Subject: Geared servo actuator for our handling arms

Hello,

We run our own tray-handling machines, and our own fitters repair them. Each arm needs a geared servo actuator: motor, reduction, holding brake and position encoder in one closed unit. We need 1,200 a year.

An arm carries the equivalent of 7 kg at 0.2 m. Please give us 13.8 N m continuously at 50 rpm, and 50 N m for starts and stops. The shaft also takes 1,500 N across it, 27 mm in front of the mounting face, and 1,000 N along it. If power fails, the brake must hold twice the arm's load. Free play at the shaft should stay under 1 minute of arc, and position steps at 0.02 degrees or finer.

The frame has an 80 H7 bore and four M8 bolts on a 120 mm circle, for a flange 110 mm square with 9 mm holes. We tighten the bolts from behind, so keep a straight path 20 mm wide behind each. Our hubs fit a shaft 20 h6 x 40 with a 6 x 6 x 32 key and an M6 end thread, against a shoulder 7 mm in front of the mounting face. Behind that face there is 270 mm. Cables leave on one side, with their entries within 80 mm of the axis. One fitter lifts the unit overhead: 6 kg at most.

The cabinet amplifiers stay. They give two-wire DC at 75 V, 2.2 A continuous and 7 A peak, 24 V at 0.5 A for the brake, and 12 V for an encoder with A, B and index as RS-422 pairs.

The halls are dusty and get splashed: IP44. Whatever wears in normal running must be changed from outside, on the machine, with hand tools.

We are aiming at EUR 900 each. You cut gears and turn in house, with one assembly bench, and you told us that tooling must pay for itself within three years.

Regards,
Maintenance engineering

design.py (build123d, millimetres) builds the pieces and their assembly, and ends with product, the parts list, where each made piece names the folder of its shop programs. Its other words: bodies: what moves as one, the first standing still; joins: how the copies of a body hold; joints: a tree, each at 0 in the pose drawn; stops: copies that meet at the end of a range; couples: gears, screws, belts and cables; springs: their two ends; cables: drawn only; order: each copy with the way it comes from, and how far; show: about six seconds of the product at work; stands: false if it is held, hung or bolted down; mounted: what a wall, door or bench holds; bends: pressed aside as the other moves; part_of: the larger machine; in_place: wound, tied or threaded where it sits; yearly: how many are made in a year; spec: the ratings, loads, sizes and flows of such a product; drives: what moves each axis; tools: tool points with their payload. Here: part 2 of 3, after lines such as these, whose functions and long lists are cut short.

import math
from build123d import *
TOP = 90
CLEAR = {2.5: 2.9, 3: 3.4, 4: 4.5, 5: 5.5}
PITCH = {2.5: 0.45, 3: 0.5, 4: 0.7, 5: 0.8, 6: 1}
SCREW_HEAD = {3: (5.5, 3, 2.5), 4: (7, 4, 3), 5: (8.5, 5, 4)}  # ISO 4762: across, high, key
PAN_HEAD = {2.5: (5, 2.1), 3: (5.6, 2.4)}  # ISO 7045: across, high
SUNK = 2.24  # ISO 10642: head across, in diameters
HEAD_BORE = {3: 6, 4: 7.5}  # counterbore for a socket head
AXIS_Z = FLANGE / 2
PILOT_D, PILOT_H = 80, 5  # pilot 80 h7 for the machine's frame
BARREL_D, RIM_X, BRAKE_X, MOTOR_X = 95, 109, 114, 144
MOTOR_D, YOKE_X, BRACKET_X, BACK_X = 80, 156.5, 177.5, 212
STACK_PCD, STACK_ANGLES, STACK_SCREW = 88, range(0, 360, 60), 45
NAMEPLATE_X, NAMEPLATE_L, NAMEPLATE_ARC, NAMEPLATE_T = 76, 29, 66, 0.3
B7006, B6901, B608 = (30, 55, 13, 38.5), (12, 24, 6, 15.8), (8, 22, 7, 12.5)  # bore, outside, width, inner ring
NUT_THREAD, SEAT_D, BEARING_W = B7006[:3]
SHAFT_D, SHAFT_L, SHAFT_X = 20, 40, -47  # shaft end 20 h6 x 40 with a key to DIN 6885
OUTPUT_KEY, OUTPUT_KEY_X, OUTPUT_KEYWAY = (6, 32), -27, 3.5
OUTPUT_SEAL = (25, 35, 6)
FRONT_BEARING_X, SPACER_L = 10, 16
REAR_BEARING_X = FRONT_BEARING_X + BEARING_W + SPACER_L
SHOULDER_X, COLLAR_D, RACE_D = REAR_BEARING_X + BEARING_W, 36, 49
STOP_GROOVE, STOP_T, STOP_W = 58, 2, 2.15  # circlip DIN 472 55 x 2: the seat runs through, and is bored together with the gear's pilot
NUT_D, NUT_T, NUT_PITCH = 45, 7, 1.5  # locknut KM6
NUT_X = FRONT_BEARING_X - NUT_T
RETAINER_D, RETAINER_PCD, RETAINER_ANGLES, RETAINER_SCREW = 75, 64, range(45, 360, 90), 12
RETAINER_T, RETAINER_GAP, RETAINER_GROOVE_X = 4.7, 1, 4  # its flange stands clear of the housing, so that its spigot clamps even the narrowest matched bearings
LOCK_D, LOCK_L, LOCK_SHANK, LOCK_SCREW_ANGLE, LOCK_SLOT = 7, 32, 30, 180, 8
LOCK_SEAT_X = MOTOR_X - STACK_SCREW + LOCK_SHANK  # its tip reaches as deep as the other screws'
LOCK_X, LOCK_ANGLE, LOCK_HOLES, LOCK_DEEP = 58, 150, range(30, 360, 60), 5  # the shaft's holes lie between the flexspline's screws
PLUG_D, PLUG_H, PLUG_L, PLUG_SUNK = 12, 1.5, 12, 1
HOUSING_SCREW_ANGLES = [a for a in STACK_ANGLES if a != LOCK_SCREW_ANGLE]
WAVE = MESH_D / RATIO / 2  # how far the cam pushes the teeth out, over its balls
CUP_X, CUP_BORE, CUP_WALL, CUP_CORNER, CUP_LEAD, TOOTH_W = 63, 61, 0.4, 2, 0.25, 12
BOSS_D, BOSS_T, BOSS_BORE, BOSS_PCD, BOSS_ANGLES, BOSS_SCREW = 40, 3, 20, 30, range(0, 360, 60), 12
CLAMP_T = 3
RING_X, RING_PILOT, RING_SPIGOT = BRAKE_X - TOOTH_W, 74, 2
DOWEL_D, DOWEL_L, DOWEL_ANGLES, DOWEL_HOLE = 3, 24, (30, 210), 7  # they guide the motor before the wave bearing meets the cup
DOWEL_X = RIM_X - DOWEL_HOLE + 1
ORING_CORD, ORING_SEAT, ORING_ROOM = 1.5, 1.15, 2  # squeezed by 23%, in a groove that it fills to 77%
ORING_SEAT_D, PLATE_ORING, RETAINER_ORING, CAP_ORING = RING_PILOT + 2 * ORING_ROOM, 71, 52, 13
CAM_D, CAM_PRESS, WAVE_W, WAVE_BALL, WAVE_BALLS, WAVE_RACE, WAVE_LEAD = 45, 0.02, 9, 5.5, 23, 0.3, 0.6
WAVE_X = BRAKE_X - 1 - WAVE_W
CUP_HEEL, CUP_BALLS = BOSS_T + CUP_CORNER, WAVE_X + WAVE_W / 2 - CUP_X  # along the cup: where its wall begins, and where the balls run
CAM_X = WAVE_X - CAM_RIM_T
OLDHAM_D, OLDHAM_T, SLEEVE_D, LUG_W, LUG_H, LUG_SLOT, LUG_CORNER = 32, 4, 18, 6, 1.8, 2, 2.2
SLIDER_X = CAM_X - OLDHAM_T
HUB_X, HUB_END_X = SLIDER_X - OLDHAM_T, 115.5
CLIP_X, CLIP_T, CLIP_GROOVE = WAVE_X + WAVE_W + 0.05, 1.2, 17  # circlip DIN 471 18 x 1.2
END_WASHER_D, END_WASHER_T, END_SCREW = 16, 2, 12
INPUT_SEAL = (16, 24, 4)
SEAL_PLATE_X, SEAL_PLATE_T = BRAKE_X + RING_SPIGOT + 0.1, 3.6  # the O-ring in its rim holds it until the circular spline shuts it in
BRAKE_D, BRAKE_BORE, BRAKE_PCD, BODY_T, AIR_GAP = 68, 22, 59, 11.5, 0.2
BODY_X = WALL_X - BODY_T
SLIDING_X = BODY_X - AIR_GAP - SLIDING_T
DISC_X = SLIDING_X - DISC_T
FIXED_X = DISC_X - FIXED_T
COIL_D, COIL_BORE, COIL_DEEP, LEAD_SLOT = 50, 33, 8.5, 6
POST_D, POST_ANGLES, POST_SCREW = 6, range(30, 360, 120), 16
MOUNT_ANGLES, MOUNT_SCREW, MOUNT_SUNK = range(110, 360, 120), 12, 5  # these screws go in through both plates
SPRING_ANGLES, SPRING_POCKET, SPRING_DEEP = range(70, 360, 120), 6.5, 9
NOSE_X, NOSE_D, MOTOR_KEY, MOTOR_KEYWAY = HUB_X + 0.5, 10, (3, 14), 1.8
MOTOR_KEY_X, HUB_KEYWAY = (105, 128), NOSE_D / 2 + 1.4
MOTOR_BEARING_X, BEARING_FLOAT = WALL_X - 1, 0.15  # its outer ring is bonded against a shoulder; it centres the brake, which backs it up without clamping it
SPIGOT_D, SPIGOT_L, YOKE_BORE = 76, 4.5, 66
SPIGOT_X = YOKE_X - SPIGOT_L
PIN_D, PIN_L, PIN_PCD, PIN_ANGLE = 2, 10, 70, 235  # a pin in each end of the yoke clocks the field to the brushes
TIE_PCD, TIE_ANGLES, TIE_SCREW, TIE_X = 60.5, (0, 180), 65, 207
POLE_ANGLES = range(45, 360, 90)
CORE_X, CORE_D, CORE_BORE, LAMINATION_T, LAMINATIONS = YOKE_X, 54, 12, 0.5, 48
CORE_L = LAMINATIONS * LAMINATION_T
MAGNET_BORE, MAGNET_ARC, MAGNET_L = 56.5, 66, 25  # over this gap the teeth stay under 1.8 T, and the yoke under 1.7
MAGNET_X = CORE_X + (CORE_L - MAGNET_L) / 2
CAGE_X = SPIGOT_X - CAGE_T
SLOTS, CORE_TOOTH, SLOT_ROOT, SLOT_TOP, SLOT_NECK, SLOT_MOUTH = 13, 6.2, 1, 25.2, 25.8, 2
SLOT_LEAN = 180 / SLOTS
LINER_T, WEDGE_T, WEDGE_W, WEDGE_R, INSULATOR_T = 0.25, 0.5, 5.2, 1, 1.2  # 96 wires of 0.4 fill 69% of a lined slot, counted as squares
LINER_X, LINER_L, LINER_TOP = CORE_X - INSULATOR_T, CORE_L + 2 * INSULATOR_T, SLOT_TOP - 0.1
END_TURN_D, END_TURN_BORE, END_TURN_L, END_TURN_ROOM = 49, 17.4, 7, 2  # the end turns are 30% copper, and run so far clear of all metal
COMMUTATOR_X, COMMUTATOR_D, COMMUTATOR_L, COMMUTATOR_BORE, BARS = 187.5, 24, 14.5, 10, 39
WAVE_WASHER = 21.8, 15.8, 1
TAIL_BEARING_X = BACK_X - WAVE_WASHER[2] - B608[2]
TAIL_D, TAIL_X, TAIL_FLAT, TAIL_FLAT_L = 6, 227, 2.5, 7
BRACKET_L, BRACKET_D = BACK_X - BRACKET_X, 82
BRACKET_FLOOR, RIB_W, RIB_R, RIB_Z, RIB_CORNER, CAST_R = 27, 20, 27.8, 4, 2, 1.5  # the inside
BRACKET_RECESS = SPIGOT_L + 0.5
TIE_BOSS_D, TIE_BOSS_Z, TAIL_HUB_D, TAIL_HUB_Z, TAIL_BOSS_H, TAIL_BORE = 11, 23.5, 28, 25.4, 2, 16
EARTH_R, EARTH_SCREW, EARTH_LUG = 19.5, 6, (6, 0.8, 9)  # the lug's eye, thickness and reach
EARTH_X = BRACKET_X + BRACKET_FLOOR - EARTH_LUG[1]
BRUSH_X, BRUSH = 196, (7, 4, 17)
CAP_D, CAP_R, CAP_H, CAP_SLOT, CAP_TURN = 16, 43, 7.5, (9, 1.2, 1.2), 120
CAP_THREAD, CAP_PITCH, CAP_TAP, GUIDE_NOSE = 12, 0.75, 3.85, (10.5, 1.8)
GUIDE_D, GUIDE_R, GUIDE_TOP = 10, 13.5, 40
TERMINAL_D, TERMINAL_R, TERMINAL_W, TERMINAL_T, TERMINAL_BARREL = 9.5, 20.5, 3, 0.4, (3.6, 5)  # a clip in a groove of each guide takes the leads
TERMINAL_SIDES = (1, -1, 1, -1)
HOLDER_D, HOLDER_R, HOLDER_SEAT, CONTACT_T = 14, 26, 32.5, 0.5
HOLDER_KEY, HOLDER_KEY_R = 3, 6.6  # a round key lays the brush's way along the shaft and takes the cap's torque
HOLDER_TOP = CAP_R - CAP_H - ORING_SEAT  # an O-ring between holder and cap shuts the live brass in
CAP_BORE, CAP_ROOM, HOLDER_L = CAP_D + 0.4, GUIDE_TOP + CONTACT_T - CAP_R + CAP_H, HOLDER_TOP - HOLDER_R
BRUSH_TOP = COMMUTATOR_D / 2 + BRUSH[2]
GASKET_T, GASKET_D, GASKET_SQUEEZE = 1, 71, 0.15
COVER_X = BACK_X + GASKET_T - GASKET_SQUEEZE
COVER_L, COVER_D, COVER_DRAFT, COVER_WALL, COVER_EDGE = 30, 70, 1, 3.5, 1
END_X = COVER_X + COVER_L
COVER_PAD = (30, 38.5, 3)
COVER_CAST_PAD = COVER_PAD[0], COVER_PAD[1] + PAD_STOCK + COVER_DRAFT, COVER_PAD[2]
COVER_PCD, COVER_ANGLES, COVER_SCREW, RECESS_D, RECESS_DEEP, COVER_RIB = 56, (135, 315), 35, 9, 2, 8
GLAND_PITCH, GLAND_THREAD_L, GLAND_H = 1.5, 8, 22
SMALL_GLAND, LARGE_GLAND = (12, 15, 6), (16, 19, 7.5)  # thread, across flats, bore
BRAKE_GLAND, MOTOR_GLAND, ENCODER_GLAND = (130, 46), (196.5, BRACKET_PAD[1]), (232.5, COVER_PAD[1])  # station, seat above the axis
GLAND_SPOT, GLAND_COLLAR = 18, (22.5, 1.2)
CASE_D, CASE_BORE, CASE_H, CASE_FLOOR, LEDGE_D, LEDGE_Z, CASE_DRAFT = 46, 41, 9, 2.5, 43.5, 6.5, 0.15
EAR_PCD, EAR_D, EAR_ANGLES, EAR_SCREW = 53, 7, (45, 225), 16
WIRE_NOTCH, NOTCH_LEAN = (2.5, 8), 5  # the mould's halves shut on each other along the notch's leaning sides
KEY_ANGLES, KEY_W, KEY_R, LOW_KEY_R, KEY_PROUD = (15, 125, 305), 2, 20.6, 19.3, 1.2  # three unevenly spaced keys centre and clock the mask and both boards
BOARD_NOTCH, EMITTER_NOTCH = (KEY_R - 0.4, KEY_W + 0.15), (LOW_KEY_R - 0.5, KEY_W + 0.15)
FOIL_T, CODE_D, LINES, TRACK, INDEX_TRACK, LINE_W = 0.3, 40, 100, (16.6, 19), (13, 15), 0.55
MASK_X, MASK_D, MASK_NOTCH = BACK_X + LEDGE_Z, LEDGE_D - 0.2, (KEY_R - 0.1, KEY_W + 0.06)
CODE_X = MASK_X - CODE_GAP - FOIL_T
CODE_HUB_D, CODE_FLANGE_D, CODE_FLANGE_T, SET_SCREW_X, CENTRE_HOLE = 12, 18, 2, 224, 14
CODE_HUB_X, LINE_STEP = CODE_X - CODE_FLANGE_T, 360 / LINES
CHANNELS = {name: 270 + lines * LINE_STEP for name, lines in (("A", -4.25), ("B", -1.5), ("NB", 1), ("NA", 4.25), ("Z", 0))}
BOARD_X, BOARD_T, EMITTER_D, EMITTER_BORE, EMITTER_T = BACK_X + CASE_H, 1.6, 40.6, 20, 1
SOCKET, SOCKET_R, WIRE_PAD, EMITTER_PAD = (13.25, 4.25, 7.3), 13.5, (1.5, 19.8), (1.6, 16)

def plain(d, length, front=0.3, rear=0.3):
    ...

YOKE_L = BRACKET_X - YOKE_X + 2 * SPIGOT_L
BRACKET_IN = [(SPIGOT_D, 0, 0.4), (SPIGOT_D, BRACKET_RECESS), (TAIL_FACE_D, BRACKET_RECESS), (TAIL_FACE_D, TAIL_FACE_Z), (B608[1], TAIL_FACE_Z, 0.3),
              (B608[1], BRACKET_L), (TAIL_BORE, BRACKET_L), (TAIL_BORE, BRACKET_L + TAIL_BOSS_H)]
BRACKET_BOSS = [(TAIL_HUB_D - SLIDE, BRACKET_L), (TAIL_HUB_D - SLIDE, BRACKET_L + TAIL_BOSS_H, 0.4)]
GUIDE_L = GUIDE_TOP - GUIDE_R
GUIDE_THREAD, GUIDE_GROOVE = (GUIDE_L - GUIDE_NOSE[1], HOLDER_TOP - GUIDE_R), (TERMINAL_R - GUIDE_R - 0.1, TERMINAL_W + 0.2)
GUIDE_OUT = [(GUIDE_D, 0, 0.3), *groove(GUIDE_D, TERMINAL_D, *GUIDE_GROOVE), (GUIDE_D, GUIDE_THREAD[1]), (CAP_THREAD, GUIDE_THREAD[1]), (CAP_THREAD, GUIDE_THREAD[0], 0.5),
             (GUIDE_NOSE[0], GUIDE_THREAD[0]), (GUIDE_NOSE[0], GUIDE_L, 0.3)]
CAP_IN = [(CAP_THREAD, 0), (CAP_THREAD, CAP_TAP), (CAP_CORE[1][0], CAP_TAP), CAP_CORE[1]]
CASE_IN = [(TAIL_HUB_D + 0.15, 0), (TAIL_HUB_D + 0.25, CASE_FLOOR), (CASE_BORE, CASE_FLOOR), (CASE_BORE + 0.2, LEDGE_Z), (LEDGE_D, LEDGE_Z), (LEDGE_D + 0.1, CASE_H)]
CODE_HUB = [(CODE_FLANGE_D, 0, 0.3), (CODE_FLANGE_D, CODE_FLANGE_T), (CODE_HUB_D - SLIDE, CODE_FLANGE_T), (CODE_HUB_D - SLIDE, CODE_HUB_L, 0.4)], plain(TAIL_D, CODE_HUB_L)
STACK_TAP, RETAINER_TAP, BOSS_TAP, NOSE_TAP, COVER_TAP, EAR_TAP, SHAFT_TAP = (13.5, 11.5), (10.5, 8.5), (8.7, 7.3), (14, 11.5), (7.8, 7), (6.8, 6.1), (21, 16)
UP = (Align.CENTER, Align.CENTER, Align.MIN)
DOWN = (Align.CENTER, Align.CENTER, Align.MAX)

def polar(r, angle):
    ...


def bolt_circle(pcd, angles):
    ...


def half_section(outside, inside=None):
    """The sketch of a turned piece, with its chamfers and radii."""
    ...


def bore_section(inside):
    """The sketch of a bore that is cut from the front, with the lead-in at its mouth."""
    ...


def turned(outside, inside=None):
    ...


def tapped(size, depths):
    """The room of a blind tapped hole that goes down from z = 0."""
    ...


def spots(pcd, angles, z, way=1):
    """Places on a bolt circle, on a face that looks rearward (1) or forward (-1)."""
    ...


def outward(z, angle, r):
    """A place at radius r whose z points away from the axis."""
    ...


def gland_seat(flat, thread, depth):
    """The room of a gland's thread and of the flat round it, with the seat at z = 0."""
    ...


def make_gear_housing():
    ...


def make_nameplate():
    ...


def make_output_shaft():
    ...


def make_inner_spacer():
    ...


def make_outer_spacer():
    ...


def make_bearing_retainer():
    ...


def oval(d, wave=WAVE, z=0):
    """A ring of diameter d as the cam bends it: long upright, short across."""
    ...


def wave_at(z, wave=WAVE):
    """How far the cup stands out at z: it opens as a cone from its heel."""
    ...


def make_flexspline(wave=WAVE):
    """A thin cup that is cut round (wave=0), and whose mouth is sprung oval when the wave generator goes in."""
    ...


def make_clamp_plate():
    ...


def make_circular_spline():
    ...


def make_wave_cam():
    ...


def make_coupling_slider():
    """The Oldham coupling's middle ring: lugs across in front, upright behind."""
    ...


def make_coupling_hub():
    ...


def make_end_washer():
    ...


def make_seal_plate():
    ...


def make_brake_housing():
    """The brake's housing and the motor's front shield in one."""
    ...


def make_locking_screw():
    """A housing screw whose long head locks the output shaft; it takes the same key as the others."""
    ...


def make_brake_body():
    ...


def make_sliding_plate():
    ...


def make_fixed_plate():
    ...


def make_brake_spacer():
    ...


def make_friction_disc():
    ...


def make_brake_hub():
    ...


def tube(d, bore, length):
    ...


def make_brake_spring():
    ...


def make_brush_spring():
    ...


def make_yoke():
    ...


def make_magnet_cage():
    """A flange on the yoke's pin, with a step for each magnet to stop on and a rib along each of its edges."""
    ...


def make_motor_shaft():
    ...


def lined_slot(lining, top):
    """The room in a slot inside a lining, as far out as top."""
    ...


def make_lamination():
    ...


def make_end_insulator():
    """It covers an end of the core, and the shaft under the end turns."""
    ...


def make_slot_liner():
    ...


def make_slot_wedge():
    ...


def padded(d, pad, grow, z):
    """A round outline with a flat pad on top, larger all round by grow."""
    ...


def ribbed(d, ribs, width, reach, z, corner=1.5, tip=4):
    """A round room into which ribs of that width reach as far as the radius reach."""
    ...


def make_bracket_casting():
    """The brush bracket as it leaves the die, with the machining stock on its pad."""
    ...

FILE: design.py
def make_brush_bracket():
    """The edges of both ends and of the pad are broken on the mill, and drawn square"""
    with BuildPart() as bracket:
        add(make_bracket_casting())
        revolve(half_section(BRACKET_BOSS), Axis.Z)
        revolve(bore_section(BRACKET_IN), Axis.Z, mode=Mode.SUBTRACT)
        with Locations(*[outward(BRUSH_X - BRACKET_X, a, CAP_R) for a in POLE_ANGLES]):
            CounterBoreHole(HOLDER_D / 2, CAP_BORE / 2, CAP_R - HOLDER_SEAT, CAP_R - HOLDER_R + 1)
            with Locations((HOLDER_KEY_R, 0)):
                Hole(HOLDER_KEY / 2, CAP_R - HOLDER_R + 1)
        with Locations(*spots(PIN_PCD, [PIN_ANGLE], BRACKET_RECESS)):
            Hole(PIN_D / 2 + 0.05, PIN_L / 2)
        with Locations(outward(MOTOR_GLAND[0] - BRACKET_X, TOP, MOTOR_GLAND[1])):
            add(gland_seat(2 * BRACKET_L, LARGE_GLAND[0], 10), mode=Mode.SUBTRACT)
        with Locations(*spots(TIE_PCD, TIE_ANGLES, BRACKET_L)):
            CounterBoreHole(CLEAR[4] / 2, HEAD_BORE[4] / 2, BACK_X - TIE_X, BRACKET_L - TIE_BOSS_Z + 1)
        with Locations(*spots(COVER_PCD, COVER_ANGLES, BRACKET_L)):
            add(tapped(3, COVER_TAP), mode=Mode.SUBTRACT)
        with Locations(*spots(EAR_PCD, EAR_ANGLES, BRACKET_L)):
            add(tapped(2.5, EAR_TAP), mode=Mode.SUBTRACT)
        with Locations((0, EARTH_R, BRACKET_L)):
            Hole(3 / 2, BRACKET_L - BRACKET_FLOOR + 1)
    return bracket.part


def make_brush_guide():
    with BuildPart() as guide:
        revolve(half_section(GUIDE_OUT), Axis.Z)
        Box(BRUSH[0] + 0.1, BRUSH[1] + 0.1, GUIDE_L, align=UP, mode=Mode.SUBTRACT)
    return guide.part


def make_brush_holder():
    """The insulating sleeve that is moulded round a brush guide."""
    seat = HOLDER_SEAT - HOLDER_R
    with BuildPart() as holder:
        revolve(half_section([(HOLDER_D - 0.3, 0, 0.4), (HOLDER_D - 0.1, seat), (CAP_D, seat), (CAP_D + 0.1, HOLDER_L)], plain(GUIDE_D, HOLDER_L, 0, 0)), Axis.Z)
        with Locations((HOLDER_KEY_R, 0, 1)):
            Cone(HOLDER_KEY / 2 - 0.2, HOLDER_KEY / 2 - 0.11, seat - 1, align=UP)
    return holder.part


def make_brush_cap(room=CAP_IN):
    with BuildPart() as cap:
        revolve(half_section([(CAP_D, 0), (CAP_D - 0.3, CAP_H, -0.5)], [*room, (0, CAP_ROOM), (0, CAP_H)]), Axis.Z)
        with BuildSketch(Plane.XY.offset(CAP_H)):
            Rectangle(*CAP_SLOT[:2])
        extrude(amount=-CAP_SLOT[2], taper=2, mode=Mode.SUBTRACT)
    return cap.part


def eared(grow=0, z=0):
    """The outline of the encoder's case and of its board."""
    with BuildSketch(Plane.XY.offset(z)) as sketch:
        Circle(CASE_D / 2 + grow)
        SlotCenterToCenter(EAR_PCD, EAR_D + 2 * grow, rotation=EAR_ANGLES[0])
        fillet([v for v in sketch.vertices() if abs(math.hypot(v.X, v.Y) - CASE_D / 2 - grow) < 0.01 and abs(v.Y) > 1], 2.5)
    return sketch.sketch


def key_bars(r, width, z=0, reach=CASE_D, corner=0):
    """A bar at each of the case's keys, from radius r outward."""
    with BuildSketch(Plane.XY.offset(z)) as sketch:
        with Locations(*[Rot(0, 0, a) * Pos((r + reach) / 2, 0) for a in KEY_ANGLES]):
            RectangleRounded(reach - r, width, corner) if corner else Rectangle(reach - r, width)
    return sketch.sketch


def wire_notch():
    """The way for the emitter board's wires through the case's wall."""
    with BuildPart() as notch:
        with BuildSketch(Plane.XY.offset(CASE_FLOOR + EMITTER_T)):
            with Locations(polar(CASE_D / 2, TOP)):
                Rectangle(*WIRE_NOTCH)
        extrude(amount=CASE_H, taper=-NOTCH_LEAN)
    return notch.part


def make_encoder_case():
    """The dust ring round the code disc; it carries both boards and the mask on its keys."""
    with BuildPart() as case:
        loft([eared(-CASE_DRAFT), eared(0, CASE_H)], ruled=True)
        revolve(half_section(CASE_IN), Axis.Z, mode=Mode.SUBTRACT)
        extrude(key_bars(LOW_KEY_R, KEY_W, CASE_FLOOR, KEY_R + 1), EMITTER_T, taper=1)
        extrude(key_bars(KEY_R + 0.05, KEY_W, LEDGE_Z, KEY_R + KEY_W), CASE_H + KEY_PROUD - LEDGE_Z, taper=0.6)
        with Locations(*spots(EAR_PCD, EAR_ANGLES, 0)):
            Cone(CLEAR[2.5] / 2, CLEAR[2.5] / 2 + CASE_DRAFT, CASE_H, align=UP, mode=Mode.SUBTRACT)
        add(wire_notch(), mode=Mode.SUBTRACT)
    return case.part


def make_encoder_hub():
    with BuildPart() as hub:
        revolve(half_section(*CODE_HUB), Axis.Z)
        with Locations(outward(SET_SCREW_X - CODE_HUB_X, TOP, CODE_HUB_D / 2)):
            Hole(3 / 2, CODE_HUB_D / 2)
    return hub.part


def mask_windows():
    """Radii and angle of the window in front of each detector."""
    return [(INDEX_TRACK if name == "Z" else TRACK, angle) for name, angle in CHANNELS.items()]


def slotted(d, bore, windows):
    with BuildPart() as foil:
        with BuildSketch():
            Circle(d / 2)
            Circle(bore / 2, mode=Mode.SUBTRACT)
            for inner, outer in (TRACK, INDEX_TRACK):
                with Locations(*[Rot(0, 0, a) * Pos((inner + outer) / 2, 0) for track, a in windows if track == (inner, outer)]):
                    Rectangle(outer - inner, LINE_W, mode=Mode.SUBTRACT)
        extrude(amount=FOIL_T)
    return foil.part


def make_code_disc():
    return slotted(CODE_D, CODE_HUB_D, [*((TRACK, k * LINE_STEP) for k in range(LINES)), (INDEX_TRACK, CHANNELS["Z"])])


def make_encoder_mask():
    with BuildPart() as mask:
        add(slotted(MASK_D, CENTRE_HOLE, mask_windows()))
        extrude(key_bars(*MASK_NOTCH), FOIL_T, mode=Mode.SUBTRACT)
    return mask.part


def make_encoder_board():
    with BuildPart() as board:
        extrude(eared(), BOARD_T)
        Hole(CENTRE_HOLE / 2)
        extrude(key_bars(*BOARD_NOTCH, corner=0.6), BOARD_T, mode=Mode.SUBTRACT)
        with Locations(*spots(EAR_PCD, EAR_ANGLES, BOARD_T)):
            Hole(CLEAR[2.5] / 2)
    return board.part


def make_emitter_board():
    with BuildPart() as board:
        add(tube(EMITTER_D, EMITTER_BORE, EMITTER_T))
        extrude(key_bars(*EMITTER_NOTCH, corner=0.6), EMITTER_T, mode=Mode.SUBTRACT)
    return board.part


def cover_room(stock=0):
    """The cover's inside, with a rib along each screw."""
    room, reach, deep = COVER_D - 2 * COVER_WALL, (COVER_PCD - COVER_RIB) / 2, COVER_L - COVER_WALL
    with BuildPart() as core:
        leans = [(z, COVER_DRAFT * z / deep) for z in (-stock, deep)]
        loft([ribbed(room - 2 * lean, COVER_ANGLES, COVER_RIB + 2 * lean, reach - lean, z) for z, lean in leans], ruled=True)
        fillet(core.edges().group_by(Axis.Z)[-1], 1)
    return core.part


def make_cover_casting(stock=0):
    """The cover as it leaves the die, with so much stock on its rim."""
    with BuildPart() as cover:
        loft([padded(COVER_D, COVER_CAST_PAD, -COVER_DRAFT * z / COVER_L, z) for z in (-stock, COVER_L)], ruled=True)
        fillet(cover.edges().group_by(Axis.Z)[-1], COVER_EDGE)
        add(cover_room(stock), mode=Mode.SUBTRACT)
    return cover.part


def make_encoder_cover():
    with BuildPart() as cover:
        add(make_cover_casting())
        with Locations(*spots(COVER_PCD, COVER_ANGLES, COVER_L)):
            CounterBoreHole(CLEAR[3] / 2, RECESS_D / 2, RECESS_DEEP)
        with Locations(outward(ENCODER_GLAND[0] - COVER_X, TOP, ENCODER_GLAND[1])):
            add(gland_seat(2 * COVER_L, SMALL_GLAND[0], 11), mode=Mode.SUBTRACT)
    return cover.part


def make_cover_gasket():
    with BuildPart() as gasket:
        with BuildSketch():
            add(padded(GASKET_D, COVER_PAD, 0, 0))
            add(ribbed(COVER_D - 2 * COVER_WALL, COVER_ANGLES, COVER_RIB, (COVER_PCD - COVER_RIB) / 2, 0), mode=Mode.SUBTRACT)
            with Locations(*bolt_circle(COVER_PCD, COVER_ANGLES)):
                Circle(CLEAR[3] / 2, mode=Mode.SUBTRACT)
        extrude(amount=GASKET_T)
    return gasket.part


# Bought parts

def hex_socket(across, deep):
    with BuildPart() as socket:
        with BuildSketch():
            RegularPolygon(across / 2, 6, major_radius=False)
        extrude(amount=-deep)
    return socket.part


def make_cap_screw(size, length):
    across, high, key = SCREW_HEAD[size]
    with BuildPart() as screw:
        revolve(half_section([(size, -length, 0.12 * size), (size, 0), (across, 0), (across, high, 0.1 * size)]), Axis.Z)
        with Locations((0, 0, high)):
            add(hex_socket(key, 0.55 * high), mode=Mode.SUBTRACT)
    return screw.part


def make_sunk_screw(size, length):
    with BuildPart() as screw:
        revolve(half_section([(size, -length, 0.1 * size), (size, (1 - SUNK) * size / 2), (SUNK * size, 0)]), Axis.Z)
        add(hex_socket(size / 2 + 0.5, 0.44 * size), mode=Mode.SUBTRACT)
    return screw.part


def make_pan_screw(size, length):
    across, high = PAN_HEAD[size]
    with BuildPart() as screw:
        revolve(half_section([(size, -length, 0.12 * size), (size, 0), (across, 0), (across, high, -0.55 * high)]), Axis.Z)
        with Locations((0, 0, high)):
            Box(size, 0.22 * size, 0.6 * high, align=DOWN, mode=Mode.SUBTRACT)
            Box(0.22 * size, size, 0.6 * high, align=DOWN, mode=Mode.SUBTRACT)
    return screw.part


def make_set_screw():
    with BuildPart() as screw:
        revolve(half_section([(3, -3, 0.35), (3, 0)]), Axis.Z)
        add(hex_socket(1.5, 1.2), mode=Mode.SUBTRACT)
    return screw.part


def make_inner_ring(bearing):
    bore, _, width, ring = bearing
    track = [(ring, 0.3 * width), (ring - 1.6, 0.4 * width), (ring - 1.6, 0.6 * width), (ring, 0.7 * width)]
    return turned([(ring, 0), *track, (ring, width)], plain(bore, width))


def make_outer_ring(bearing):
    """With its balls and shields, which stand back from the faces."""
    _, outside, width, ring = bearing
    race, back = outside - (outside - ring) * 0.42, 0.4
    balls = [(ring + 0.6, 0.26 * width + 0.03), (ring, 0.3 * width + 0.03), (ring - 1.5, 0.4 * width + 0.03), (ring - 1.5, 0.6 * width - 0.03), (ring, 0.7 * width - 0.03), (ring + 0.6, 0.74 * width - 0.03)]
    return turned(plain(outside, width), [(race, 0), (race, back), (ring + 0.6, back), *balls, (ring + 0.6, width - back), (race, width - back), (race, width)])


def make_wave_bearing():
    """The flexible ball bearing's inner ring and balls, as they sit on the cam."""
    middle = (CAM_D + CUP_BORE) / 2
    with BuildPart() as bearing:
        extrude(oval(middle - WAVE_BALL + 2 * WAVE_RACE) - oval(CAM_D), WAVE_W)
        with Locations(*[(*polar(middle / 2 - WAVE * math.cos(math.radians(2 * a)), a), WAVE_W / 2) for a in (TOP + 360 * k / WAVE_BALLS for k in range(WAVE_BALLS))]):
            Sphere(WAVE_BALL / 2)
    return bearing.part


def make_wave_outer_ring():
    """Its outer ring, which leans with the cup's wall; the front edge leads into the cup."""
    track = (CAM_D + CUP_BORE) / 2 + WAVE_BALL + 0.04
    land, half = track - 2 * WAVE_RACE, WAVE_W / 2
    outside = (CUP_BORE - 2 * WAVE_LEAD, 0), (CUP_BORE, WAVE_LEAD), (CUP_BORE, WAVE_W)
    inside = (land, 0), (land, half - 1.4), (track, half - 0.6), (track, half + 0.6), (land, half + 1.4), (land, WAVE_W)
    with BuildPart() as ring:
        loft([oval(d, wave_at(CUP_BALLS - half + z), z) for d, z in outside], ruled=True)
        loft([oval(d, WAVE, z) for d, z in inside], ruled=True, mode=Mode.SUBTRACT)
    return ring.part


def make_lip_seal(seal):
    bore, outside, width = seal
    heel = bore + (outside - bore) * 0.3
    return turned(plain(outside, width, 0.2, 0.4), [(heel - 1, 0), (bore + 0.8, width * 0.4), (bore - 0.2, width * 0.7), (bore + 0.8, width * 0.9), (heel, width * 0.9),
                                                    (heel + 0.6, 1.2), (outside - 2.4, 1.2), (outside - 2.4, width)])


def make_o_ring(bore):
    with BuildPart() as ring:
        Torus((bore + ORING_CORD) / 2, ORING_CORD / 2)
    return ring.part


def make_locknut():
    with BuildPart() as nut:
        revolve(half_section([(NUT_D, 0, 0.4), (NUT_D, NUT_T - 1.7), (NUT_D - 6, NUT_T)], plain(NUT_THREAD, NUT_T, 0, 0)), Axis.Z)
        with PolarLocations(NUT_D / 2, 4):
            Box(4, 5, NUT_T, align=UP, mode=Mode.SUBTRACT)
    return nut.part


def make_key(key):
    with BuildPart() as part:
        with BuildSketch():
            SlotOverall(key[1], key[0])
        extrude(amount=key[0])
    return part.part


def make_circlip():
    with BuildPart() as clip:
        with BuildSketch():
            with Locations((0, 0.4)):
                Circle(CLIP_GROOVE / 2 + 2)
            with Locations((0, -CLIP_GROOVE / 2 - 1.4)):
                RectangleRounded(9, 4.6, 1.5)
                Rectangle(1.5, 6, mode=Mode.SUBTRACT)
            with Locations(*[(x, -CLIP_GROOVE / 2 - 1.8) for x in (-2.6, 2.6)]):
                Circle(1, mode=Mode.SUBTRACT)
            Circle(CLIP_GROOVE / 2, mode=Mode.SUBTRACT)
        extrude(amount=CLIP_T)
    return clip.part


def make_housing_circlip():
    rim = STOP_GROOVE / 2
    with BuildPart() as clip:
        with BuildSketch():
            Circle(rim)
            with Locations((0, -0.9)):
                Circle(rim - 4.1, mode=Mode.SUBTRACT)
            with Locations((0, 4.2 - rim)):
                RectangleRounded(18, 5, 2)
                Rectangle(6, 12, mode=Mode.SUBTRACT)
            with Locations(*[(x, 4.2 - rim) for x in (-6, 6)]):
                Circle(1.25, mode=Mode.SUBTRACT)
        extrude(amount=STOP_T)
    return clip.part


def make_magnet():
    with BuildPart() as magnet:
        revolve(half_section(plain(YOKE_BORE - 0.1, MAGNET_L), plain(MAGNET_BORE, MAGNET_L)), Axis.Z, MAGNET_ARC)
    return magnet.part


def make_winding():
    """Three coils a slot, wave wound: the wire in the slots and the end turns."""
    riser, rear = COMMUTATOR_X - LINER_X, LINER_L + END_TURN_L
    with BuildPart() as winding:
        with BuildSketch():
            with PolarLocations(0, SLOTS):
                add(lined_slot(LINER_T, SLOT_TOP - WEDGE_T))
        extrude(amount=LINER_L)
        revolve(half_section([(END_TURN_D - 7, -END_TURN_L, -3), (END_TURN_D, -3, -2), (END_TURN_D, 0)], [(END_TURN_BORE, -END_TURN_L, -2), (END_TURN_BORE, 0)]), Axis.Z)
        revolve(half_section([(END_TURN_D, LINER_L), (END_TURN_D, LINER_L + 3.5, -2), (END_TURN_D - 6, rear, -2)],
                             [(END_TURN_BORE, LINER_L), (END_TURN_BORE, riser), (COMMUTATOR_D + 4, riser), (COMMUTATOR_D + 4, rear)]), Axis.Z)
    return winding.part


def make_commutator():
    with BuildPart() as commutator:
        revolve(half_section([(COMMUTATOR_D + 4, 0), (COMMUTATOR_D + 4, 2), (COMMUTATOR_D, 2), (COMMUTATOR_D, COMMUTATOR_L, 0.3)], plain(COMMUTATOR_BORE, COMMUTATOR_L)), Axis.Z)
        with PolarLocations(COMMUTATOR_D / 2 + 1.2, BARS):
            Box(3.6, 0.4, COMMUTATOR_L, align=UP, mode=Mode.SUBTRACT)
    return commutator.part


def make_brush():
    """Its face is run in to the commutator, whose axis is at the origin."""
    with BuildPart() as brush:
        Box(*BRUSH[:2], BRUSH_TOP, align=UP)
        chamfer(brush.edges().filter_by(Axis.Z), 0.4)
        Cylinder(COMMUTATOR_D / 2, BRUSH[0], rotation=(0, 90, 0), mode=Mode.SUBTRACT)
    return brush.part


def make_brush_terminal():
    """A spring clip round the guide, open toward -x, with its crimp barrel at the side."""
    barrel, length = TERMINAL_BARREL
    with BuildPart() as clip:
        with BuildSketch():
            Circle(TERMINAL_D / 2 + TERMINAL_T)
            Rectangle(TERMINAL_D, TERMINAL_D - 1.2, align=(Align.MAX, Align.CENTER), mode=Mode.SUBTRACT)
        extrude(amount=TERMINAL_W / 2, both=True)
        with Locations((0, (TERMINAL_D + barrel) / 2 + 0.1)):
            Cylinder(barrel / 2, length, rotation=(0, 90, 0))
        Hole(TERMINAL_D / 2)
    return clip.part


def make_gland(gland, collar=None):
    thread, flats, bore = gland
    with BuildPart() as part:
        body = [(thread, -GLAND_THREAD_L, 0.6), (thread, 0), (flats - 1, 0), (flats - 1, 7), (flats + 0.6, 7), (flats + 0.6, GLAND_H, -0.28 * flats)]
        revolve(half_section(body), Axis.Z)
        for z, high, across, turn in ((0, 5.5, flats, 0), (7, 8.5, flats + 1, 20)):
            with BuildSketch(Plane.XY.offset(z)):
                RegularPolygon(across / 2, 6, major_radius=False, rotation=turn)
                Circle(0.56 * across, mode=Mode.INTERSECT)
            extrude(amount=high)
        if collar:
            Cylinder(collar[0] / 2, collar[1], align=UP)
        Hole(bore / 2)
    return part.part


def make_plug(size, ways):
    """A nylon plug with its latch and collar; the cable enters at z = 0."""
    wide, thick, long = size
    with BuildPart() as plug:
        Box(wide, thick, long, align=UP)
        with Locations((0, 0, 0.3 * long)):
            Box(wide + 1.5, thick + 1.5, 2, align=UP)
        with Locations((0, thick / 2, 0.2 * long)):
            Box(4, 5, 0.6 * long, align=UP)
        with Locations((0, 0, long)):
            with GridLocations(wide / ways[0], thick / ways[1], *ways):
                Box(2.8, 2.8, 0.5 * long, align=DOWN, mode=Mode.SUBTRACT)
    return plug.part


def make_board_socket():
    with BuildPart() as socket:
        Box(*SOCKET, align=UP)
        with Locations((0, -SOCKET[1] / 2, SOCKET[2] / 2)):
            Box(4, 1.6, SOCKET[2] / 2, align=UP)
    return socket.part


def make_earth_lug():
    """A ring terminal that lies on z = 0, with its barrel toward +y."""
    eye, thick, reach = EARTH_LUG
    with BuildPart() as lug:
        Cylinder(eye / 2, thick, align=UP)
        Box(2.6, reach, thick, align=(Align.CENTER, Align.MIN, Align.MIN))
        with BuildSketch(Plane.XZ.offset(-reach)):
            with Locations((0, 1.6)):
                Circle(1.5)
        extrude(amount=reach / 2)
        Hole(3.2 / 2)
    return lug.part


def make_lock_plug():
    return turned([(LOCK_D, -PLUG_L, 1), (LOCK_D, 0), (PLUG_D, 0), (PLUG_D, PLUG_H, 0.5)])


def make_crimp_pin():
    return turned([(3, 0), (3, 3), (2.2, 3), (2.2, 8), (1.2, 9), (1.2, 15, 0.3)])


AXIS = Plane(origin=(0, 0, AXIS_Z), x_dir=(0, 1, 0), z_dir=(1, 0, 0)).location
TURNED_ROUND = Rot(0, 180, 0)


def at(x, angle=0):
    return AXIS * Pos(0, 0, x) * Rot(0, 0, angle)


def around(pcd, angles, x, way=1):
    return [AXIS * place for place in spots(pcd, angles, x, way)]


def radial(x, angle, r):
    return AXIS * outward(x, angle, r)


def point(x, angle, r):
    y, z = polar(r, angle)
    return [x, y, AXIS_Z + z]


def lifted(points):
    """Places given as station, across and height above the axis."""
    return [[x, y, AXIS_Z + z] for x, y, z in points]


def on_end(path):
    """The place of a plug at the end of a cable."""
    way = Vector(path[-1]) - Vector(path[-2])
    return Plane(origin=path[-1], x_dir=way.cross(Vector(1, -1, 0.4)), z_dir=way).location


LEAD_D, SLEEVING_D, MOTOR_CABLE_D, ENCODER_CABLE_D, CORE_WIRE_D = 2.4, 5.8, 7, 5.5, 1.6
BRAKE_LEADS = [
    lifted([(127, -1, 76), (118, -3, 75), (106, -4, 71), (90, -5, 72), (71, -7, 76), (50, -9, 76), (34, -11, 73), (29, -13, 63), (44, -16, 59), (66, -15, 61), (82, -11, 69), (89, -6, 80), (92, -3, 93),
            (99, 0, 104), (109, 2, 107), (116, 3, 100), (111, 3, 90), (93, 1, 80), (72, -1, 72),
            (54, -4, 72), (38, -5, 71), (28, -8, 61), (36, -11, 51), (53, -12, 50), (64, -9, 60), (69, -4, 71), (77, 1, 82), (88, 5, 90), (103, 7, 89), (111, 6, 82), (103, 4, 75), (80, 4, 72),
            (53, -2, 68), (36, -7, 63), (30, -13, 52), (42, -20, 46), (66, -25, 45), (81, -23, 52), (81, -20, 63),
            (75, -19, 72), (77, -18, 78), (81, -18, 81)]),
    lifted([(126, 2, 75), (118, 3, 71), (109, 3, 66), (97, 2, 65), (76, 2, 66), (57, 2, 67), (41, -1, 64), (34, -6, 55), (43, -12, 49), (57, -11, 51), (65, -5, 61), (68, 4, 75), (74, 7, 89), (88, 9, 98),
            (100, 10, 96), (95, 10, 87), (73, 9, 80), (59, 7, 69), (59, 5, 56), (72, 2, 54), (87, -2, 62),
            (100, -4, 67), (116, -2, 71), (123, 1, 80), (113, 3, 87), (97, 1, 86), (84, -3, 79), (75, -7, 68), (67, -14, 55), (54, -17, 50), (44, -15, 56), (52, -13, 65), (71, -12, 70), (90, -10, 69),
            (106, -8, 72), (121, -9, 83), (132, -7, 91), (139, -5, 86), (130, -5, 80), (106, 0, 75),
            (85, -2, 77), (72, -4, 82), (61, -8, 83), (59, -13, 77), (67, -14, 78), (73, -14, 82)])]
MOTOR_CABLE = lifted([(196, 4, 73), (188, 16, 78), (178, 31, 69), (172, 42, 50), (167, 50, 24), (151, 55, 1), (122, 57, -7), (97, 59, 10), (88, 60, 40), (93, 61, 62), (111, 61, 72), (133, 60, 69),
                      (150, 59, 52), (157, 63, 24), (142, 67, -2), (116, 68, -4), (104, 62, 12), (118, 55, 19), (140, 53, 22), (149, 50, 33), (143, 48, 41), (134, 47.5, 41)])
ENCODER_CABLE = lifted([(230, 2, 69), (221, 7, 73), (209, 15, 70), (198, 27, 57), (187, 42, 38), (172, 60, 10), (139, 75, -13), (104, 79, -17), (85, 78, 9), (82, 78, 38), (103, 78, 61), (128, 76, 72),
                        (149, 74, 68), (170, 73, 53), (177, 73, 31), (163, 80, 4), (128, 87, -15), (101, 88, 1), (95, 88, 34), (116, 86, 56), (138, 84, 57), (161, 78, 42), (171, 66, 24), (166, 48, 28),
                        (150, 44, 45), (133, 46, 55), (122, 46, 60)])

if __name__ == "__main__":
    lamination, magnet, brush, brush_cap = make_lamination(), make_magnet(), make_brush(), make_brush_cap()
    guide, holder, brush_spring, contact = make_brush_guide(), make_brush_holder(), make_brush_spring(), tube(GUIDE_NOSE[0], 1.2, CONTACT_T)
    post, brake_spring, dowel, o_ring = make_brake_spacer(), make_brake_spring(), turned(plain(DOWEL_D, DOWEL_L)), make_o_ring(RING_PILOT)
    output_inner, output_outer, motor_key = make_inner_ring(B7006), make_outer_ring(B7006), make_key(MOTOR_KEY)
    liner, wedge, insulator, yoke_pin = make_slot_liner(), make_slot_wedge(), make_end_insulator(), turned(plain(PIN_D, PIN_L, 0.2, 0.2))
    cap_ring, terminal = make_o_ring(CAP_ORING), make_brush_terminal()
    small_gland, crimp_pin = make_gland(SMALL_GLAND), make_crimp_pin()
    stack_screw, tie_screw, mount_screw, cup_screw = make_cap_screw(4, STACK_SCREW), make_cap_screw(4, TIE_SCREW), make_cap_screw(3, MOUNT_SCREW), make_cap_screw(5, BOSS_SCREW)
    retainer_screw, plate_screw = make_sunk_screw(4, RETAINER_SCREW), make_sunk_screw(3, POST_SCREW)
    cover_screw, board_screw = make_pan_screw(3, COVER_SCREW), make_pan_screw(2.5, EAR_SCREW)
    assembly = Compound(children=[
        at(0) * make_gear_housing(),  # Gear housing-1
        at(NAMEPLATE_X, TOP - NAMEPLATE_ARC / 2) * make_nameplate(),  # Nameplate-1
        at(SHAFT_X) * make_output_shaft(),  # Output shaft-1
        radial(OUTPUT_KEY_X, TOP, SHAFT_D / 2 - OUTPUT_KEYWAY) * make_key(OUTPUT_KEY),  # Output key-1

        *[at(x) * output_inner for x in (FRONT_BEARING_X, REAR_BEARING_X)],  # Output bearing inner ring
        *[at(x) * output_outer for x in (FRONT_BEARING_X, REAR_BEARING_X)],  # Output bearing outer ring
        at(FRONT_BEARING_X + BEARING_W) * make_inner_spacer(),  # Inner spacer-1
        at(FRONT_BEARING_X + BEARING_W) * make_outer_spacer(),  # Outer spacer-1
        at(NUT_X) * make_locknut(),  # Locknut-1
        at(SHOULDER_X) * make_housing_circlip(),  # Housing circlip-1
        at(-PILOT_H) * make_bearing_retainer(),  # Bearing retainer-1
        *[place * retainer_screw for place in around(RETAINER_PCD, RETAINER_ANGLES, -PILOT_H, -1)],  # Retainer screw
        at(RETAINER_GROOVE_X + ORING_ROOM / 2) * make_o_ring(SEAT_D - ORING_SEAT - ORING_CORD),  # Retainer O-ring-1
        at(-PILOT_H) * make_lip_seal(OUTPUT_SEAL),  # Output seal-1
        at(CUP_X) * make_flexspline(),  # Flexspline-1
        at(CUP_X + BOSS_T) * make_clamp_plate(),  # Clamp plate-1
        *[place * cup_screw for place in around(BOSS_PCD, BOSS_ANGLES, CUP_X + BOSS_T + CLAMP_T)],  # Flexspline screw
        at(RING_X) * make_circular_spline(),  # Circular spline-1
        *[place * dowel for place in around(STACK_PCD, DOWEL_ANGLES, DOWEL_X)],  # Dowel
        *[at(x) * o_ring for x in (RIM_X - ORING_SEAT / 2, BRAKE_X + ORING_SEAT / 2)],  # O-ring
        at(WAVE_X) * make_wave_bearing(),  # Wave bearing-1
        at(WAVE_X) * make_wave_outer_ring(),  # Wave bearing outer ring-1
        at(CAM_X) * make_wave_cam(),  # Wave cam-1
        at(SLIDER_X - LUG_H) * make_coupling_slider(),  # Coupling slider-1
        at(HUB_X, TOP) * make_coupling_hub(),  # Coupling hub-1
        at(CLIP_X) * make_circlip(),  # Circlip-1
        at(HUB_X - END_WASHER_T) * make_end_washer(),  # End washer-1
        at(HUB_X - END_WASHER_T) * TURNED_ROUND * make_cap_screw(4, END_SCREW),  # End screw-1
        at(SEAL_PLATE_X) * make_seal_plate(),  # Seal plate-1
        at(SEAL_PLATE_X + INPUT_SEAL[2]) * TURNED_ROUND * make_lip_seal(INPUT_SEAL),  # Input seal-1
        at(SEAL_PLATE_X + SEAL_PLATE_T / 2) * make_o_ring(RING_PILOT - ORING_SEAT - ORING_CORD),  # Plate O-ring-1
        at(BRAKE_X) * make_brake_housing(),  # Brake housing-1
        *[place * stack_screw for place in around(STACK_PCD, HOUSING_SCREW_ANGLES, MOTOR_X)],  # Housing screw
        around(STACK_PCD, [LOCK_SCREW_ANGLE], LOCK_SEAT_X)[0] * make_locking_screw(),  # Locking screw-1
        radial(LOCK_X, LOCK_ANGLE, BARREL_D / 2 - PLUG_SUNK) * make_lock_plug(),  # Lock plug-1
        at(BODY_X) * make_brake_body(),  # Brake body-1
        at(BODY_X + 0.5) * tube(COIL_D - 0.4, COIL_BORE + 0.4, COIL_DEEP - 0.5),  # Brake coil-1
        *[place * mount_screw for place in around(BRAKE_PCD, MOUNT_ANGLES, BODY_X + MOUNT_SUNK, -1)],  # Brake screw
        *[place * brake_spring for place in around(BRAKE_PCD, SPRING_ANGLES, BODY_X - AIR_GAP)],  # Brake spring
        at(SLIDING_X) * make_sliding_plate(),  # Sliding plate-1
        at(DISC_X) * make_friction_disc(),  # Friction disc-1
        at(FIXED_X) * make_fixed_plate(),  # Fixed plate-1
        *[place * post for place in around(BRAKE_PCD, POST_ANGLES, DISC_X)],  # Brake spacer
        *[place * plate_screw for place in around(BRAKE_PCD, POST_ANGLES, FIXED_X, -1)],  # Plate screw
        at(HUB_END_X, TOP) * make_brake_hub(),  # Brake hub-1
        at(MOTOR_BEARING_X) * make_inner_ring(B6901),  # Front bearing inner ring-1
        at(MOTOR_BEARING_X) * make_outer_ring(B6901),  # Front bearing outer ring-1
        at(NOSE_X) * make_motor_shaft(),  # Motor shaft-1
        *[radial(x, TOP, NOSE_D / 2 - MOTOR_KEYWAY) * motor_key for x in MOTOR_KEY_X],  # Motor key
        *[at(CORE_X + k * LAMINATION_T) * lamination for k in range(LAMINATIONS)],  # Lamination
        *[place * insulator for place in (at(CORE_X) * Rot(180, 0, 0), at(CORE_X + CORE_L))],  # End insulator
        *[at(LINER_X, 2 * k * SLOT_LEAN) * liner for k in range(SLOTS)],  # Slot liner
        at(LINER_X) * make_winding(),  # Armature winding-1
        *[radial(LINER_X + LINER_L / 2, 2 * k * SLOT_LEAN, SLOT_TOP - WEDGE_T) * Rot(0, 0, 90) * wedge for k in range(SLOTS)],  # Slot wedge
        at(COMMUTATOR_X) * make_commutator(),  # Commutator-1
        at(SPIGOT_X) * make_yoke(),  # Yoke-1
        *[around(PIN_PCD, [PIN_ANGLE], x - PIN_L / 2)[0] * yoke_pin for x in (SPIGOT_X, SPIGOT_X + YOKE_L)],  # Yoke pin
        at(CAGE_X) * make_magnet_cage(),  # Magnet cage-1
        *[at(MAGNET_X, a - MAGNET_ARC / 2) * magnet for a in POLE_ANGLES],  # Magnet
        at(TAIL_BEARING_X) * make_inner_ring(B608),  # Tail bearing inner ring-1
        at(TAIL_BEARING_X) * make_outer_ring(B608),  # Tail bearing outer ring-1
        at(BACK_X - WAVE_WASHER[2]) * tube(*WAVE_WASHER),  # Wave washer-1
        at(BRACKET_X) * make_brush_bracket(),  # Brush bracket-1
        at(EARTH_X + EARTH_LUG[1]) * Pos(0, EARTH_R) * TURNED_ROUND * make_earth_lug(),  # Earth lug-1
        at(EARTH_X) * Pos(0, EARTH_R) * TURNED_ROUND * make_pan_screw(3, EARTH_SCREW),  # Earth screw-1
        *[place * tie_screw for place in around(TIE_PCD, TIE_ANGLES, TIE_X)],  # Tie screw
        *[radial(BRUSH_X, a, HOLDER_R) * holder for a in POLE_ANGLES],  # Brush holder
        *[radial(BRUSH_X, a, GUIDE_R) * guide for a in POLE_ANGLES],  # Brush guide
        *[radial(BRUSH_X, a, TERMINAL_R + TERMINAL_W / 2) * Rot(90 - 90 * side, 0, 0) * terminal for a, side in zip(POLE_ANGLES, TERMINAL_SIDES)],  # Brush terminal
        *[radial(BRUSH_X, a, 0) * brush for a in POLE_ANGLES],  # Brush
        *[radial(BRUSH_X, a, BRUSH_TOP) * brush_spring for a in POLE_ANGLES],  # Brush spring
        *[radial(BRUSH_X, a, GUIDE_TOP) * contact for a in POLE_ANGLES],  # Brush contact
        *[radial(BRUSH_X, a, HOLDER_TOP + ORING_SEAT / 2) * cap_ring for a in POLE_ANGLES],  # Cap O-ring
        *[radial(BRUSH_X, a, CAP_R - CAP_H) * Rot(0, 0, CAP_TURN) * brush_cap for a in POLE_ANGLES],  # Brush cap
        at(BACK_X) * make_encoder_case(),  # Encoder case-1
        at(BACK_X + CASE_FLOOR) * make_emitter_board(),  # Emitter board-1
        at(CODE_HUB_X) * make_encoder_hub(),  # Encoder hub-1
        radial(SET_SCREW_X, TOP, TAIL_FLAT + 3) * make_set_screw(),  # Set screw-1
        at(CODE_X) * make_code_disc(),  # Code disc-1
        at(MASK_X) * make_encoder_mask(),  # Encoder mask-1
        at(BOARD_X) * make_encoder_board(),  # Encoder board-1
        at(BOARD_X + BOARD_T) * Pos(0, SOCKET_R) * make_board_socket(),  # Board socket-1
        *[place * board_screw for place in around(EAR_PCD, EAR_ANGLES, BOARD_X + BOARD_T)],  # Board screw
        at(BACK_X) * make_cover_gasket(),  # Cover gasket-1
        at(COVER_X) * make_encoder_cover(),  # Encoder cover-1
        *[place * cover_screw for place in around(COVER_PCD, COVER_ANGLES, END_X - RECESS_DEEP)],  # Cover screw
        *[radial(x, TOP, seat) * small_gland for x, seat in (BRAKE_GLAND, ENCODER_GLAND)],  # Small gland
        radial(MOTOR_GLAND[0], TOP, MOTOR_GLAND[1]) * make_gland(LARGE_GLAND, GLAND_COLLAR),  # Large gland-1
        on_end(MOTOR_CABLE) * make_plug((13, 6, 22), (3, 1)),  # Motor plug-1
        on_end(ENCODER_CABLE) * make_plug((15, 12, 19), (3, 3)),  # Encoder plug-1
        *[on_end(lead) * crimp_pin for lead in BRAKE_LEADS],  # Brake contact
    ])

FRONT, REAR, ABOVE = [-1, 0, 0], [1, 0, 0], [0, 0, 1]
ALUMINIUM, CASTING, PAINT = "aluminium 6061-T6", "aluminium A356", "#1d1d1f paint"
OUTPUT_BEARING, WAVE_BEARING = "angular contact ball bearing 7006 A, 30 x 55 x 13, matched back to back", "flexible thin-ring ball bearing 45 x 61 x 9"


def copies(name, count):
    return [f"{name}-{k + 1}" for k in range(count)]


def made(name, material, finish, **words):
    return {name: {"folder": name.lower().replace(" ", "_"), "material": material, "finish": finish, **words}}


def bought(name, what, **words):
    return {name: {"bought": what, **words}}


def thread(male, d, pitch, start, end):
    return {"threads": [{"male": male, "d": d, "pitch": pitch, "from": [0, 0, start], "to": [0, 0, end]}]}


def put(names, way, travel):
    return {"put": [names] if isinstance(names, str) else names, "from": way, "travel": travel}


def group(name, first, *steps):
    return {"group": name, "steps": [{"put": [first] if isinstance(first, str) else first}, *steps]}


def rings(bearing, k=1):
    return [f"{bearing} inner ring-{k}", f"{bearing} outer ring-{k}"]


def each_pole(name, travel):
    return [put(f"{name}-{k + 1}", [0, *polar(1, a)], travel) for k, a in enumerate(POLE_ANGLES)]


def cable(d, finish, path):
    """A cable through those points, heading at each from the one before to the one after."""
    ways = [list((Vector(path[min(k + 1, len(path) - 1)]) - Vector(path[max(k - 1, 0)])).normalized()) for k in range(len(path))]
    return {"d": d, "finish": finish, "through": [["frame", p, way] for p, way in zip(path, ways)]}


def through_gland(gland, inside, y=0):
    x, seat = gland
    return lifted([(x, y, seat + h) for h in (-inside, 0, GLAND_H - 4, GLAND_H + 1)])


def barrel_end(pole):
    """Where the leads leave a brush terminal, toward the rear."""
    y, z = TERMINAL_R + TERMINAL_W / 2, TERMINAL_SIDES[pole] * (TERMINAL_D + TERMINAL_BARREL[0]) / 2
    return point(BRUSH_X + TERMINAL_BARREL[1] / 2, POLE_ANGLES[pole] + math.degrees(math.atan2(z, y)), math.hypot(y, z))


def jumper(pole, r):
    """From one terminal to the opposite one, on the bracket's floor, where it is caught behind two guides."""
    floor, start, way = BRACKET_X + BRACKET_FLOOR - CORE_WIRE_D / 2 - 0.1, POLE_ANGLES[pole], -TERMINAL_SIDES[pole]
    ends = [point(floor - 1.6, start + way * a, r + 2) for a in (-12, 159)]
    return [barrel_end(pole), ends[0], *(point(floor, start + way * a, r) for a in range(5, 146, 20)), ends[1], barrel_end(pole + 2)]


def service_loop(k):
    """One of the encoder cable's cores: a turn of 120 inside the cover, so that the plug is reached with the cover lifted off."""
    (x, seat), along, out, pin = ENCODER_GLAND, 0.9 * (k % 4 - 1.5), 0.9 * (k // 4 - 0.5), 1.25 * (k - 3.5)
    top = BOARD_X + BOARD_T + SOCKET[2]
    return [*lifted([(x + along, out, seat - GLAND_THREAD_L), (x + along + 1, 3 + out, 23)]), *(point(x + along + 2.5, a, 18.5 + out) for a in range(45, -226, -45)),
            *lifted([(top + 4, pin - 3, SOCKET_R + out), (top, pin, SOCKET_R)])]


motor_wires = [lifted([(MOTOR_GLAND[0], side, MOTOR_GLAND[1] - 6), (MOTOR_GLAND[0] + 2, 2.5 * side, 29), (MOTOR_GLAND[0] + 5.5, 7.5 * side, 23.5)]) + [barrel_end(pole)] for pole, side in enumerate((1, -1))]
jumpers = [jumper(0, 20), jumper(1, 18)]
SHEETS, LINERS, WEDGES = copies("Lamination", LAMINATIONS), copies("Slot liner", SLOTS), copies("Slot wedge", SLOTS)

product = {
    "name": "DC servo actuator with strain wave gear, brake and encoder",
    "yearly": 1200,
    "pieces": {
        **made("Gear housing", CASTING, PAINT),
        **made("Nameplate", "aluminium 1050-H14", "aluminium"),
        **made("Output shaft", "alloy steel 42CrMo4", "steel"),
        **made("Inner spacer", "steel C45", "steel"),
        **made("Outer spacer", "steel C45", "steel"),
        **made("Bearing retainer", ALUMINIUM, "aluminium"),
        **made("Flexspline", "alloy steel 42CrMo4", "steel", flexible=True, set=True),
        **made("Clamp plate", "steel C45", "steel"),
        **made("Circular spline", "steel C45", PAINT, inside="steel"),
        **made("Wave cam", "steel C45", "steel"),
        **made("Coupling slider", "phosphor bronze", "bronze"),
        **made("Coupling hub", "steel C45", "steel"),
        **made("End washer", "free-cutting steel 11SMnPb30", "steel"),
        **made("Seal plate", ALUMINIUM, "aluminium"),
        **made("Brake housing", ALUMINIUM, PAINT),
        **made("Locking screw", "alloy steel 42CrMo4", "zinc steel", **thread(True, 4, PITCH[4], RIM_X - LOCK_SEAT_X, -LOCK_SHANK)),
        **made("Brake body", "mild steel S235", "zinc steel"),
        **made("Sliding plate", "mild steel S235", "blackened steel"),
        **made("Fixed plate", "mild steel S235", "blackened steel"),
        **made("Brake spacer", "free-cutting steel 11SMnPb30", "steel"),
        **made("Brake spring", "spring steel", "steel"),
        **made("Friction disc", "phenolic laminate", "#6b4a2b plastic"),
        **made("Brake hub", "steel C45", "steel"),
        **made("Yoke", "mild steel S235", PAINT),
        **made("Magnet cage", "PA6-GF30", "black plastic"),
        **made("Motor shaft", "steel C45", "steel"),
        **made("Lamination", "electrical steel M400-50A", "steel"),
        **made("End insulator", "PA6-GF30", "#d9cfa8 plastic"),
        **made("Slot liner", "PET", "white plastic", flexible=True),
        **made("Slot wedge", "PET", "white plastic"),
        **made("Brush bracket", CASTING, PAINT),
        **made("Brush guide", "brass C360", "brass", **thread(True, CAP_THREAD, CAP_PITCH, *GUIDE_THREAD)),
        **made("Brush holder", "bakelite", "#3a2418 plastic"),
        **made("Brush cap", "bakelite", "black plastic", **thread(False, CAP_THREAD, CAP_PITCH, 0, CAP_TAP)),
        **made("Brush spring", "stainless steel 304", "stainless steel"),
        **made("Encoder case", "PBT-GF30", "black plastic"),
        **made("Encoder hub", "brass C360", "brass"),
        **made("Code disc", "stainless steel 304", "stainless steel"),
        **made("Encoder mask", "stainless steel 304", "stainless steel"),
        **made("Encoder board", "FR4", "green plastic"),
        **made("Emitter board", "FR4", "green plastic"),
        **made("Encoder cover", CASTING, PAINT),
        **made("Cover gasket", "rubber NBR", "black rubber"),
        **bought("Output bearing inner ring", OUTPUT_BEARING, material="bearing steel 100Cr6", finish="steel", grams=42),
        **bought("Output bearing outer ring", OUTPUT_BEARING, material="bearing steel 100Cr6", finish="steel", grams=74),
        **bought("Front bearing inner ring", "BEARING 6901"),
        **bought("Front bearing outer ring", "BEARING 6901"),
        **bought("Tail bearing inner ring", "BEARING 608"),
        **bought("Tail bearing outer ring", "BEARING 608"),
        **bought("Wave bearing", WAVE_BEARING, material="bearing steel 100Cr6", finish="steel", grams=33),
        **bought("Wave bearing outer ring", WAVE_BEARING, material="bearing steel 100Cr6", finish="steel", grams=19),
        **bought("Output seal", "radial shaft seal 25 x 35 x 6 NBR", material="rubber NBR", finish="black rubber", grams=6),
        **bought("Input seal", "radial shaft seal 16 x 24 x 4 NBR", material="rubber NBR", finish="black rubber", grams=2),
        **bought("O-ring", f"ORING {RING_PILOT}x{ORING_CORD}", material="rubber NBR"),
        **bought("Retainer O-ring", f"ORING {RETAINER_ORING}x{ORING_CORD}", material="rubber NBR"),
        **bought("Plate O-ring", f"ORING {PLATE_ORING}x{ORING_CORD}", material="rubber NBR"),
        **bought("Cap O-ring", f"ORING {CAP_ORING}x{ORING_CORD}", material="rubber NBR"),
        **bought("Locknut", "bearing nut KM6, M30 x 1.5", material="steel", finish="steel", grams=43, **thread(False, NUT_THREAD, NUT_PITCH, 0, NUT_T)),
        **bought("Output key", "parallel key DIN 6885 A 6 x 6 x 32", material="steel", finish="steel", grams=9),
        **bought("Motor key", "parallel key DIN 6885 A 3 x 3 x 14", material="steel", finish="steel", grams=1),
        **bought("Circlip", "circlip DIN 471 18 x 1.2", material="spring steel", finish="blackened steel", grams=1, flexible=True),
        **bought("Housing circlip", "circlip DIN 472 55 x 2", material="spring steel", finish="blackened steel", grams=8, flexible=True),
        **bought("Wave washer", "bearing preload wave washer 15.8 x 21.8 x 0.2, free height 1.6", material="spring steel", finish="steel", grams=0.3, flexible=True),
        **bought("Dowel", f"ISO2338 {DOWEL_D}x{DOWEL_L}"),
        **bought("Yoke pin", f"ISO2338 {PIN_D}x{PIN_L}"),
        **bought("Retainer screw", f"ISO10642 M4x{RETAINER_SCREW}"),
        **bought("Flexspline screw", f"ISO4762 M5x{BOSS_SCREW}"),
        **bought("End screw", f"ISO4762 M4x{END_SCREW}"),
        **bought("Housing screw", f"ISO4762 M4x{STACK_SCREW}", finish="blackened steel"),
        **bought("Lock plug", "rubber plug for a hole of 7", material="rubber NBR", finish="black rubber", grams=0.8),
        **bought("Brake screw", f"ISO4762 M3x{MOUNT_SCREW}"),
        **bought("Plate screw", f"ISO10642 M3x{POST_SCREW}"),
        **bought("Tie screw", f"ISO4762 M4x{TIE_SCREW}"),
        **bought("Set screw", "ISO4026 M3x3"),
        **bought("Board screw", f"ISO7045 M2.5x{EAR_SCREW}"),
        **bought("Cover screw", f"ISO7045 M3x{COVER_SCREW}", finish="blackened steel"),
        **bought("Earth screw", f"ISO7045 M3x{EARTH_SCREW}"),
        **bought("Earth lug", "serrated ring terminal M3, 0.5 to 1 mm2", material="brass", finish="steel", grams=0.4),
        **bought("Brake coil", "potted magnet coil 24 V 10 W, class B", material="copper", finish="copper", grams=47),
        **bought("Magnet", "samarium-cobalt magnet arc 66 x 56.5 x 25", material="SmCo", finish="dark grey paint", grams=34),
        **bought("Armature winding", "enamelled copper wire 0.4, class B, 39 coils of 16 turns, trickle varnished, 75 V 2.2 A", material="copper", finish="copper", grams=88),
        **bought("Commutator", "moulded commutator 24 x 10 x 14.5, 39 bars", material="copper", finish="copper", grams=30),
        **bought("Brush", "metal-graphite brush 4 x 7 x 17 with pigtail and end contact", material="graphite", finish="dark grey plastic", grams=2),
        **bought("Brush contact", "brass end contact of the brush's pigtail", material="brass", finish="brass", grams=0.4),
        **bought("Brush terminal", "spring clip terminal for a brush guide of 10, crimped, 10 A", material="phosphor bronze", finish="steel", grams=0.5, flexible=True),
        **bought("Board socket", "JST GH header BM08B-GHS, 8 ways, with its keyed plug", material="PA6", finish="white plastic", grams=0.5),
        **bought("Small gland", "nylon cable gland M12 x 1.5, 3 to 6 mm", material="PA6", finish="black plastic", grams=4, **thread(True, SMALL_GLAND[0], GLAND_PITCH, 0, -GLAND_THREAD_L)),
        **bought("Large gland", "nylon cable gland M16 x 1.5, 4 to 8 mm", material="PA6", finish="black plastic", grams=7, **thread(True, LARGE_GLAND[0], GLAND_PITCH, 0, -GLAND_THREAD_L)),
        **bought("Motor plug", "keyed nylon cable plug, 3 ways, 250 V 9 A", material="PA6", finish="#ddd6bf plastic", grams=2),
        **bought("Encoder plug", "keyed nylon cable plug, 9 ways", material="PA6", finish="#ddd6bf plastic", grams=5),
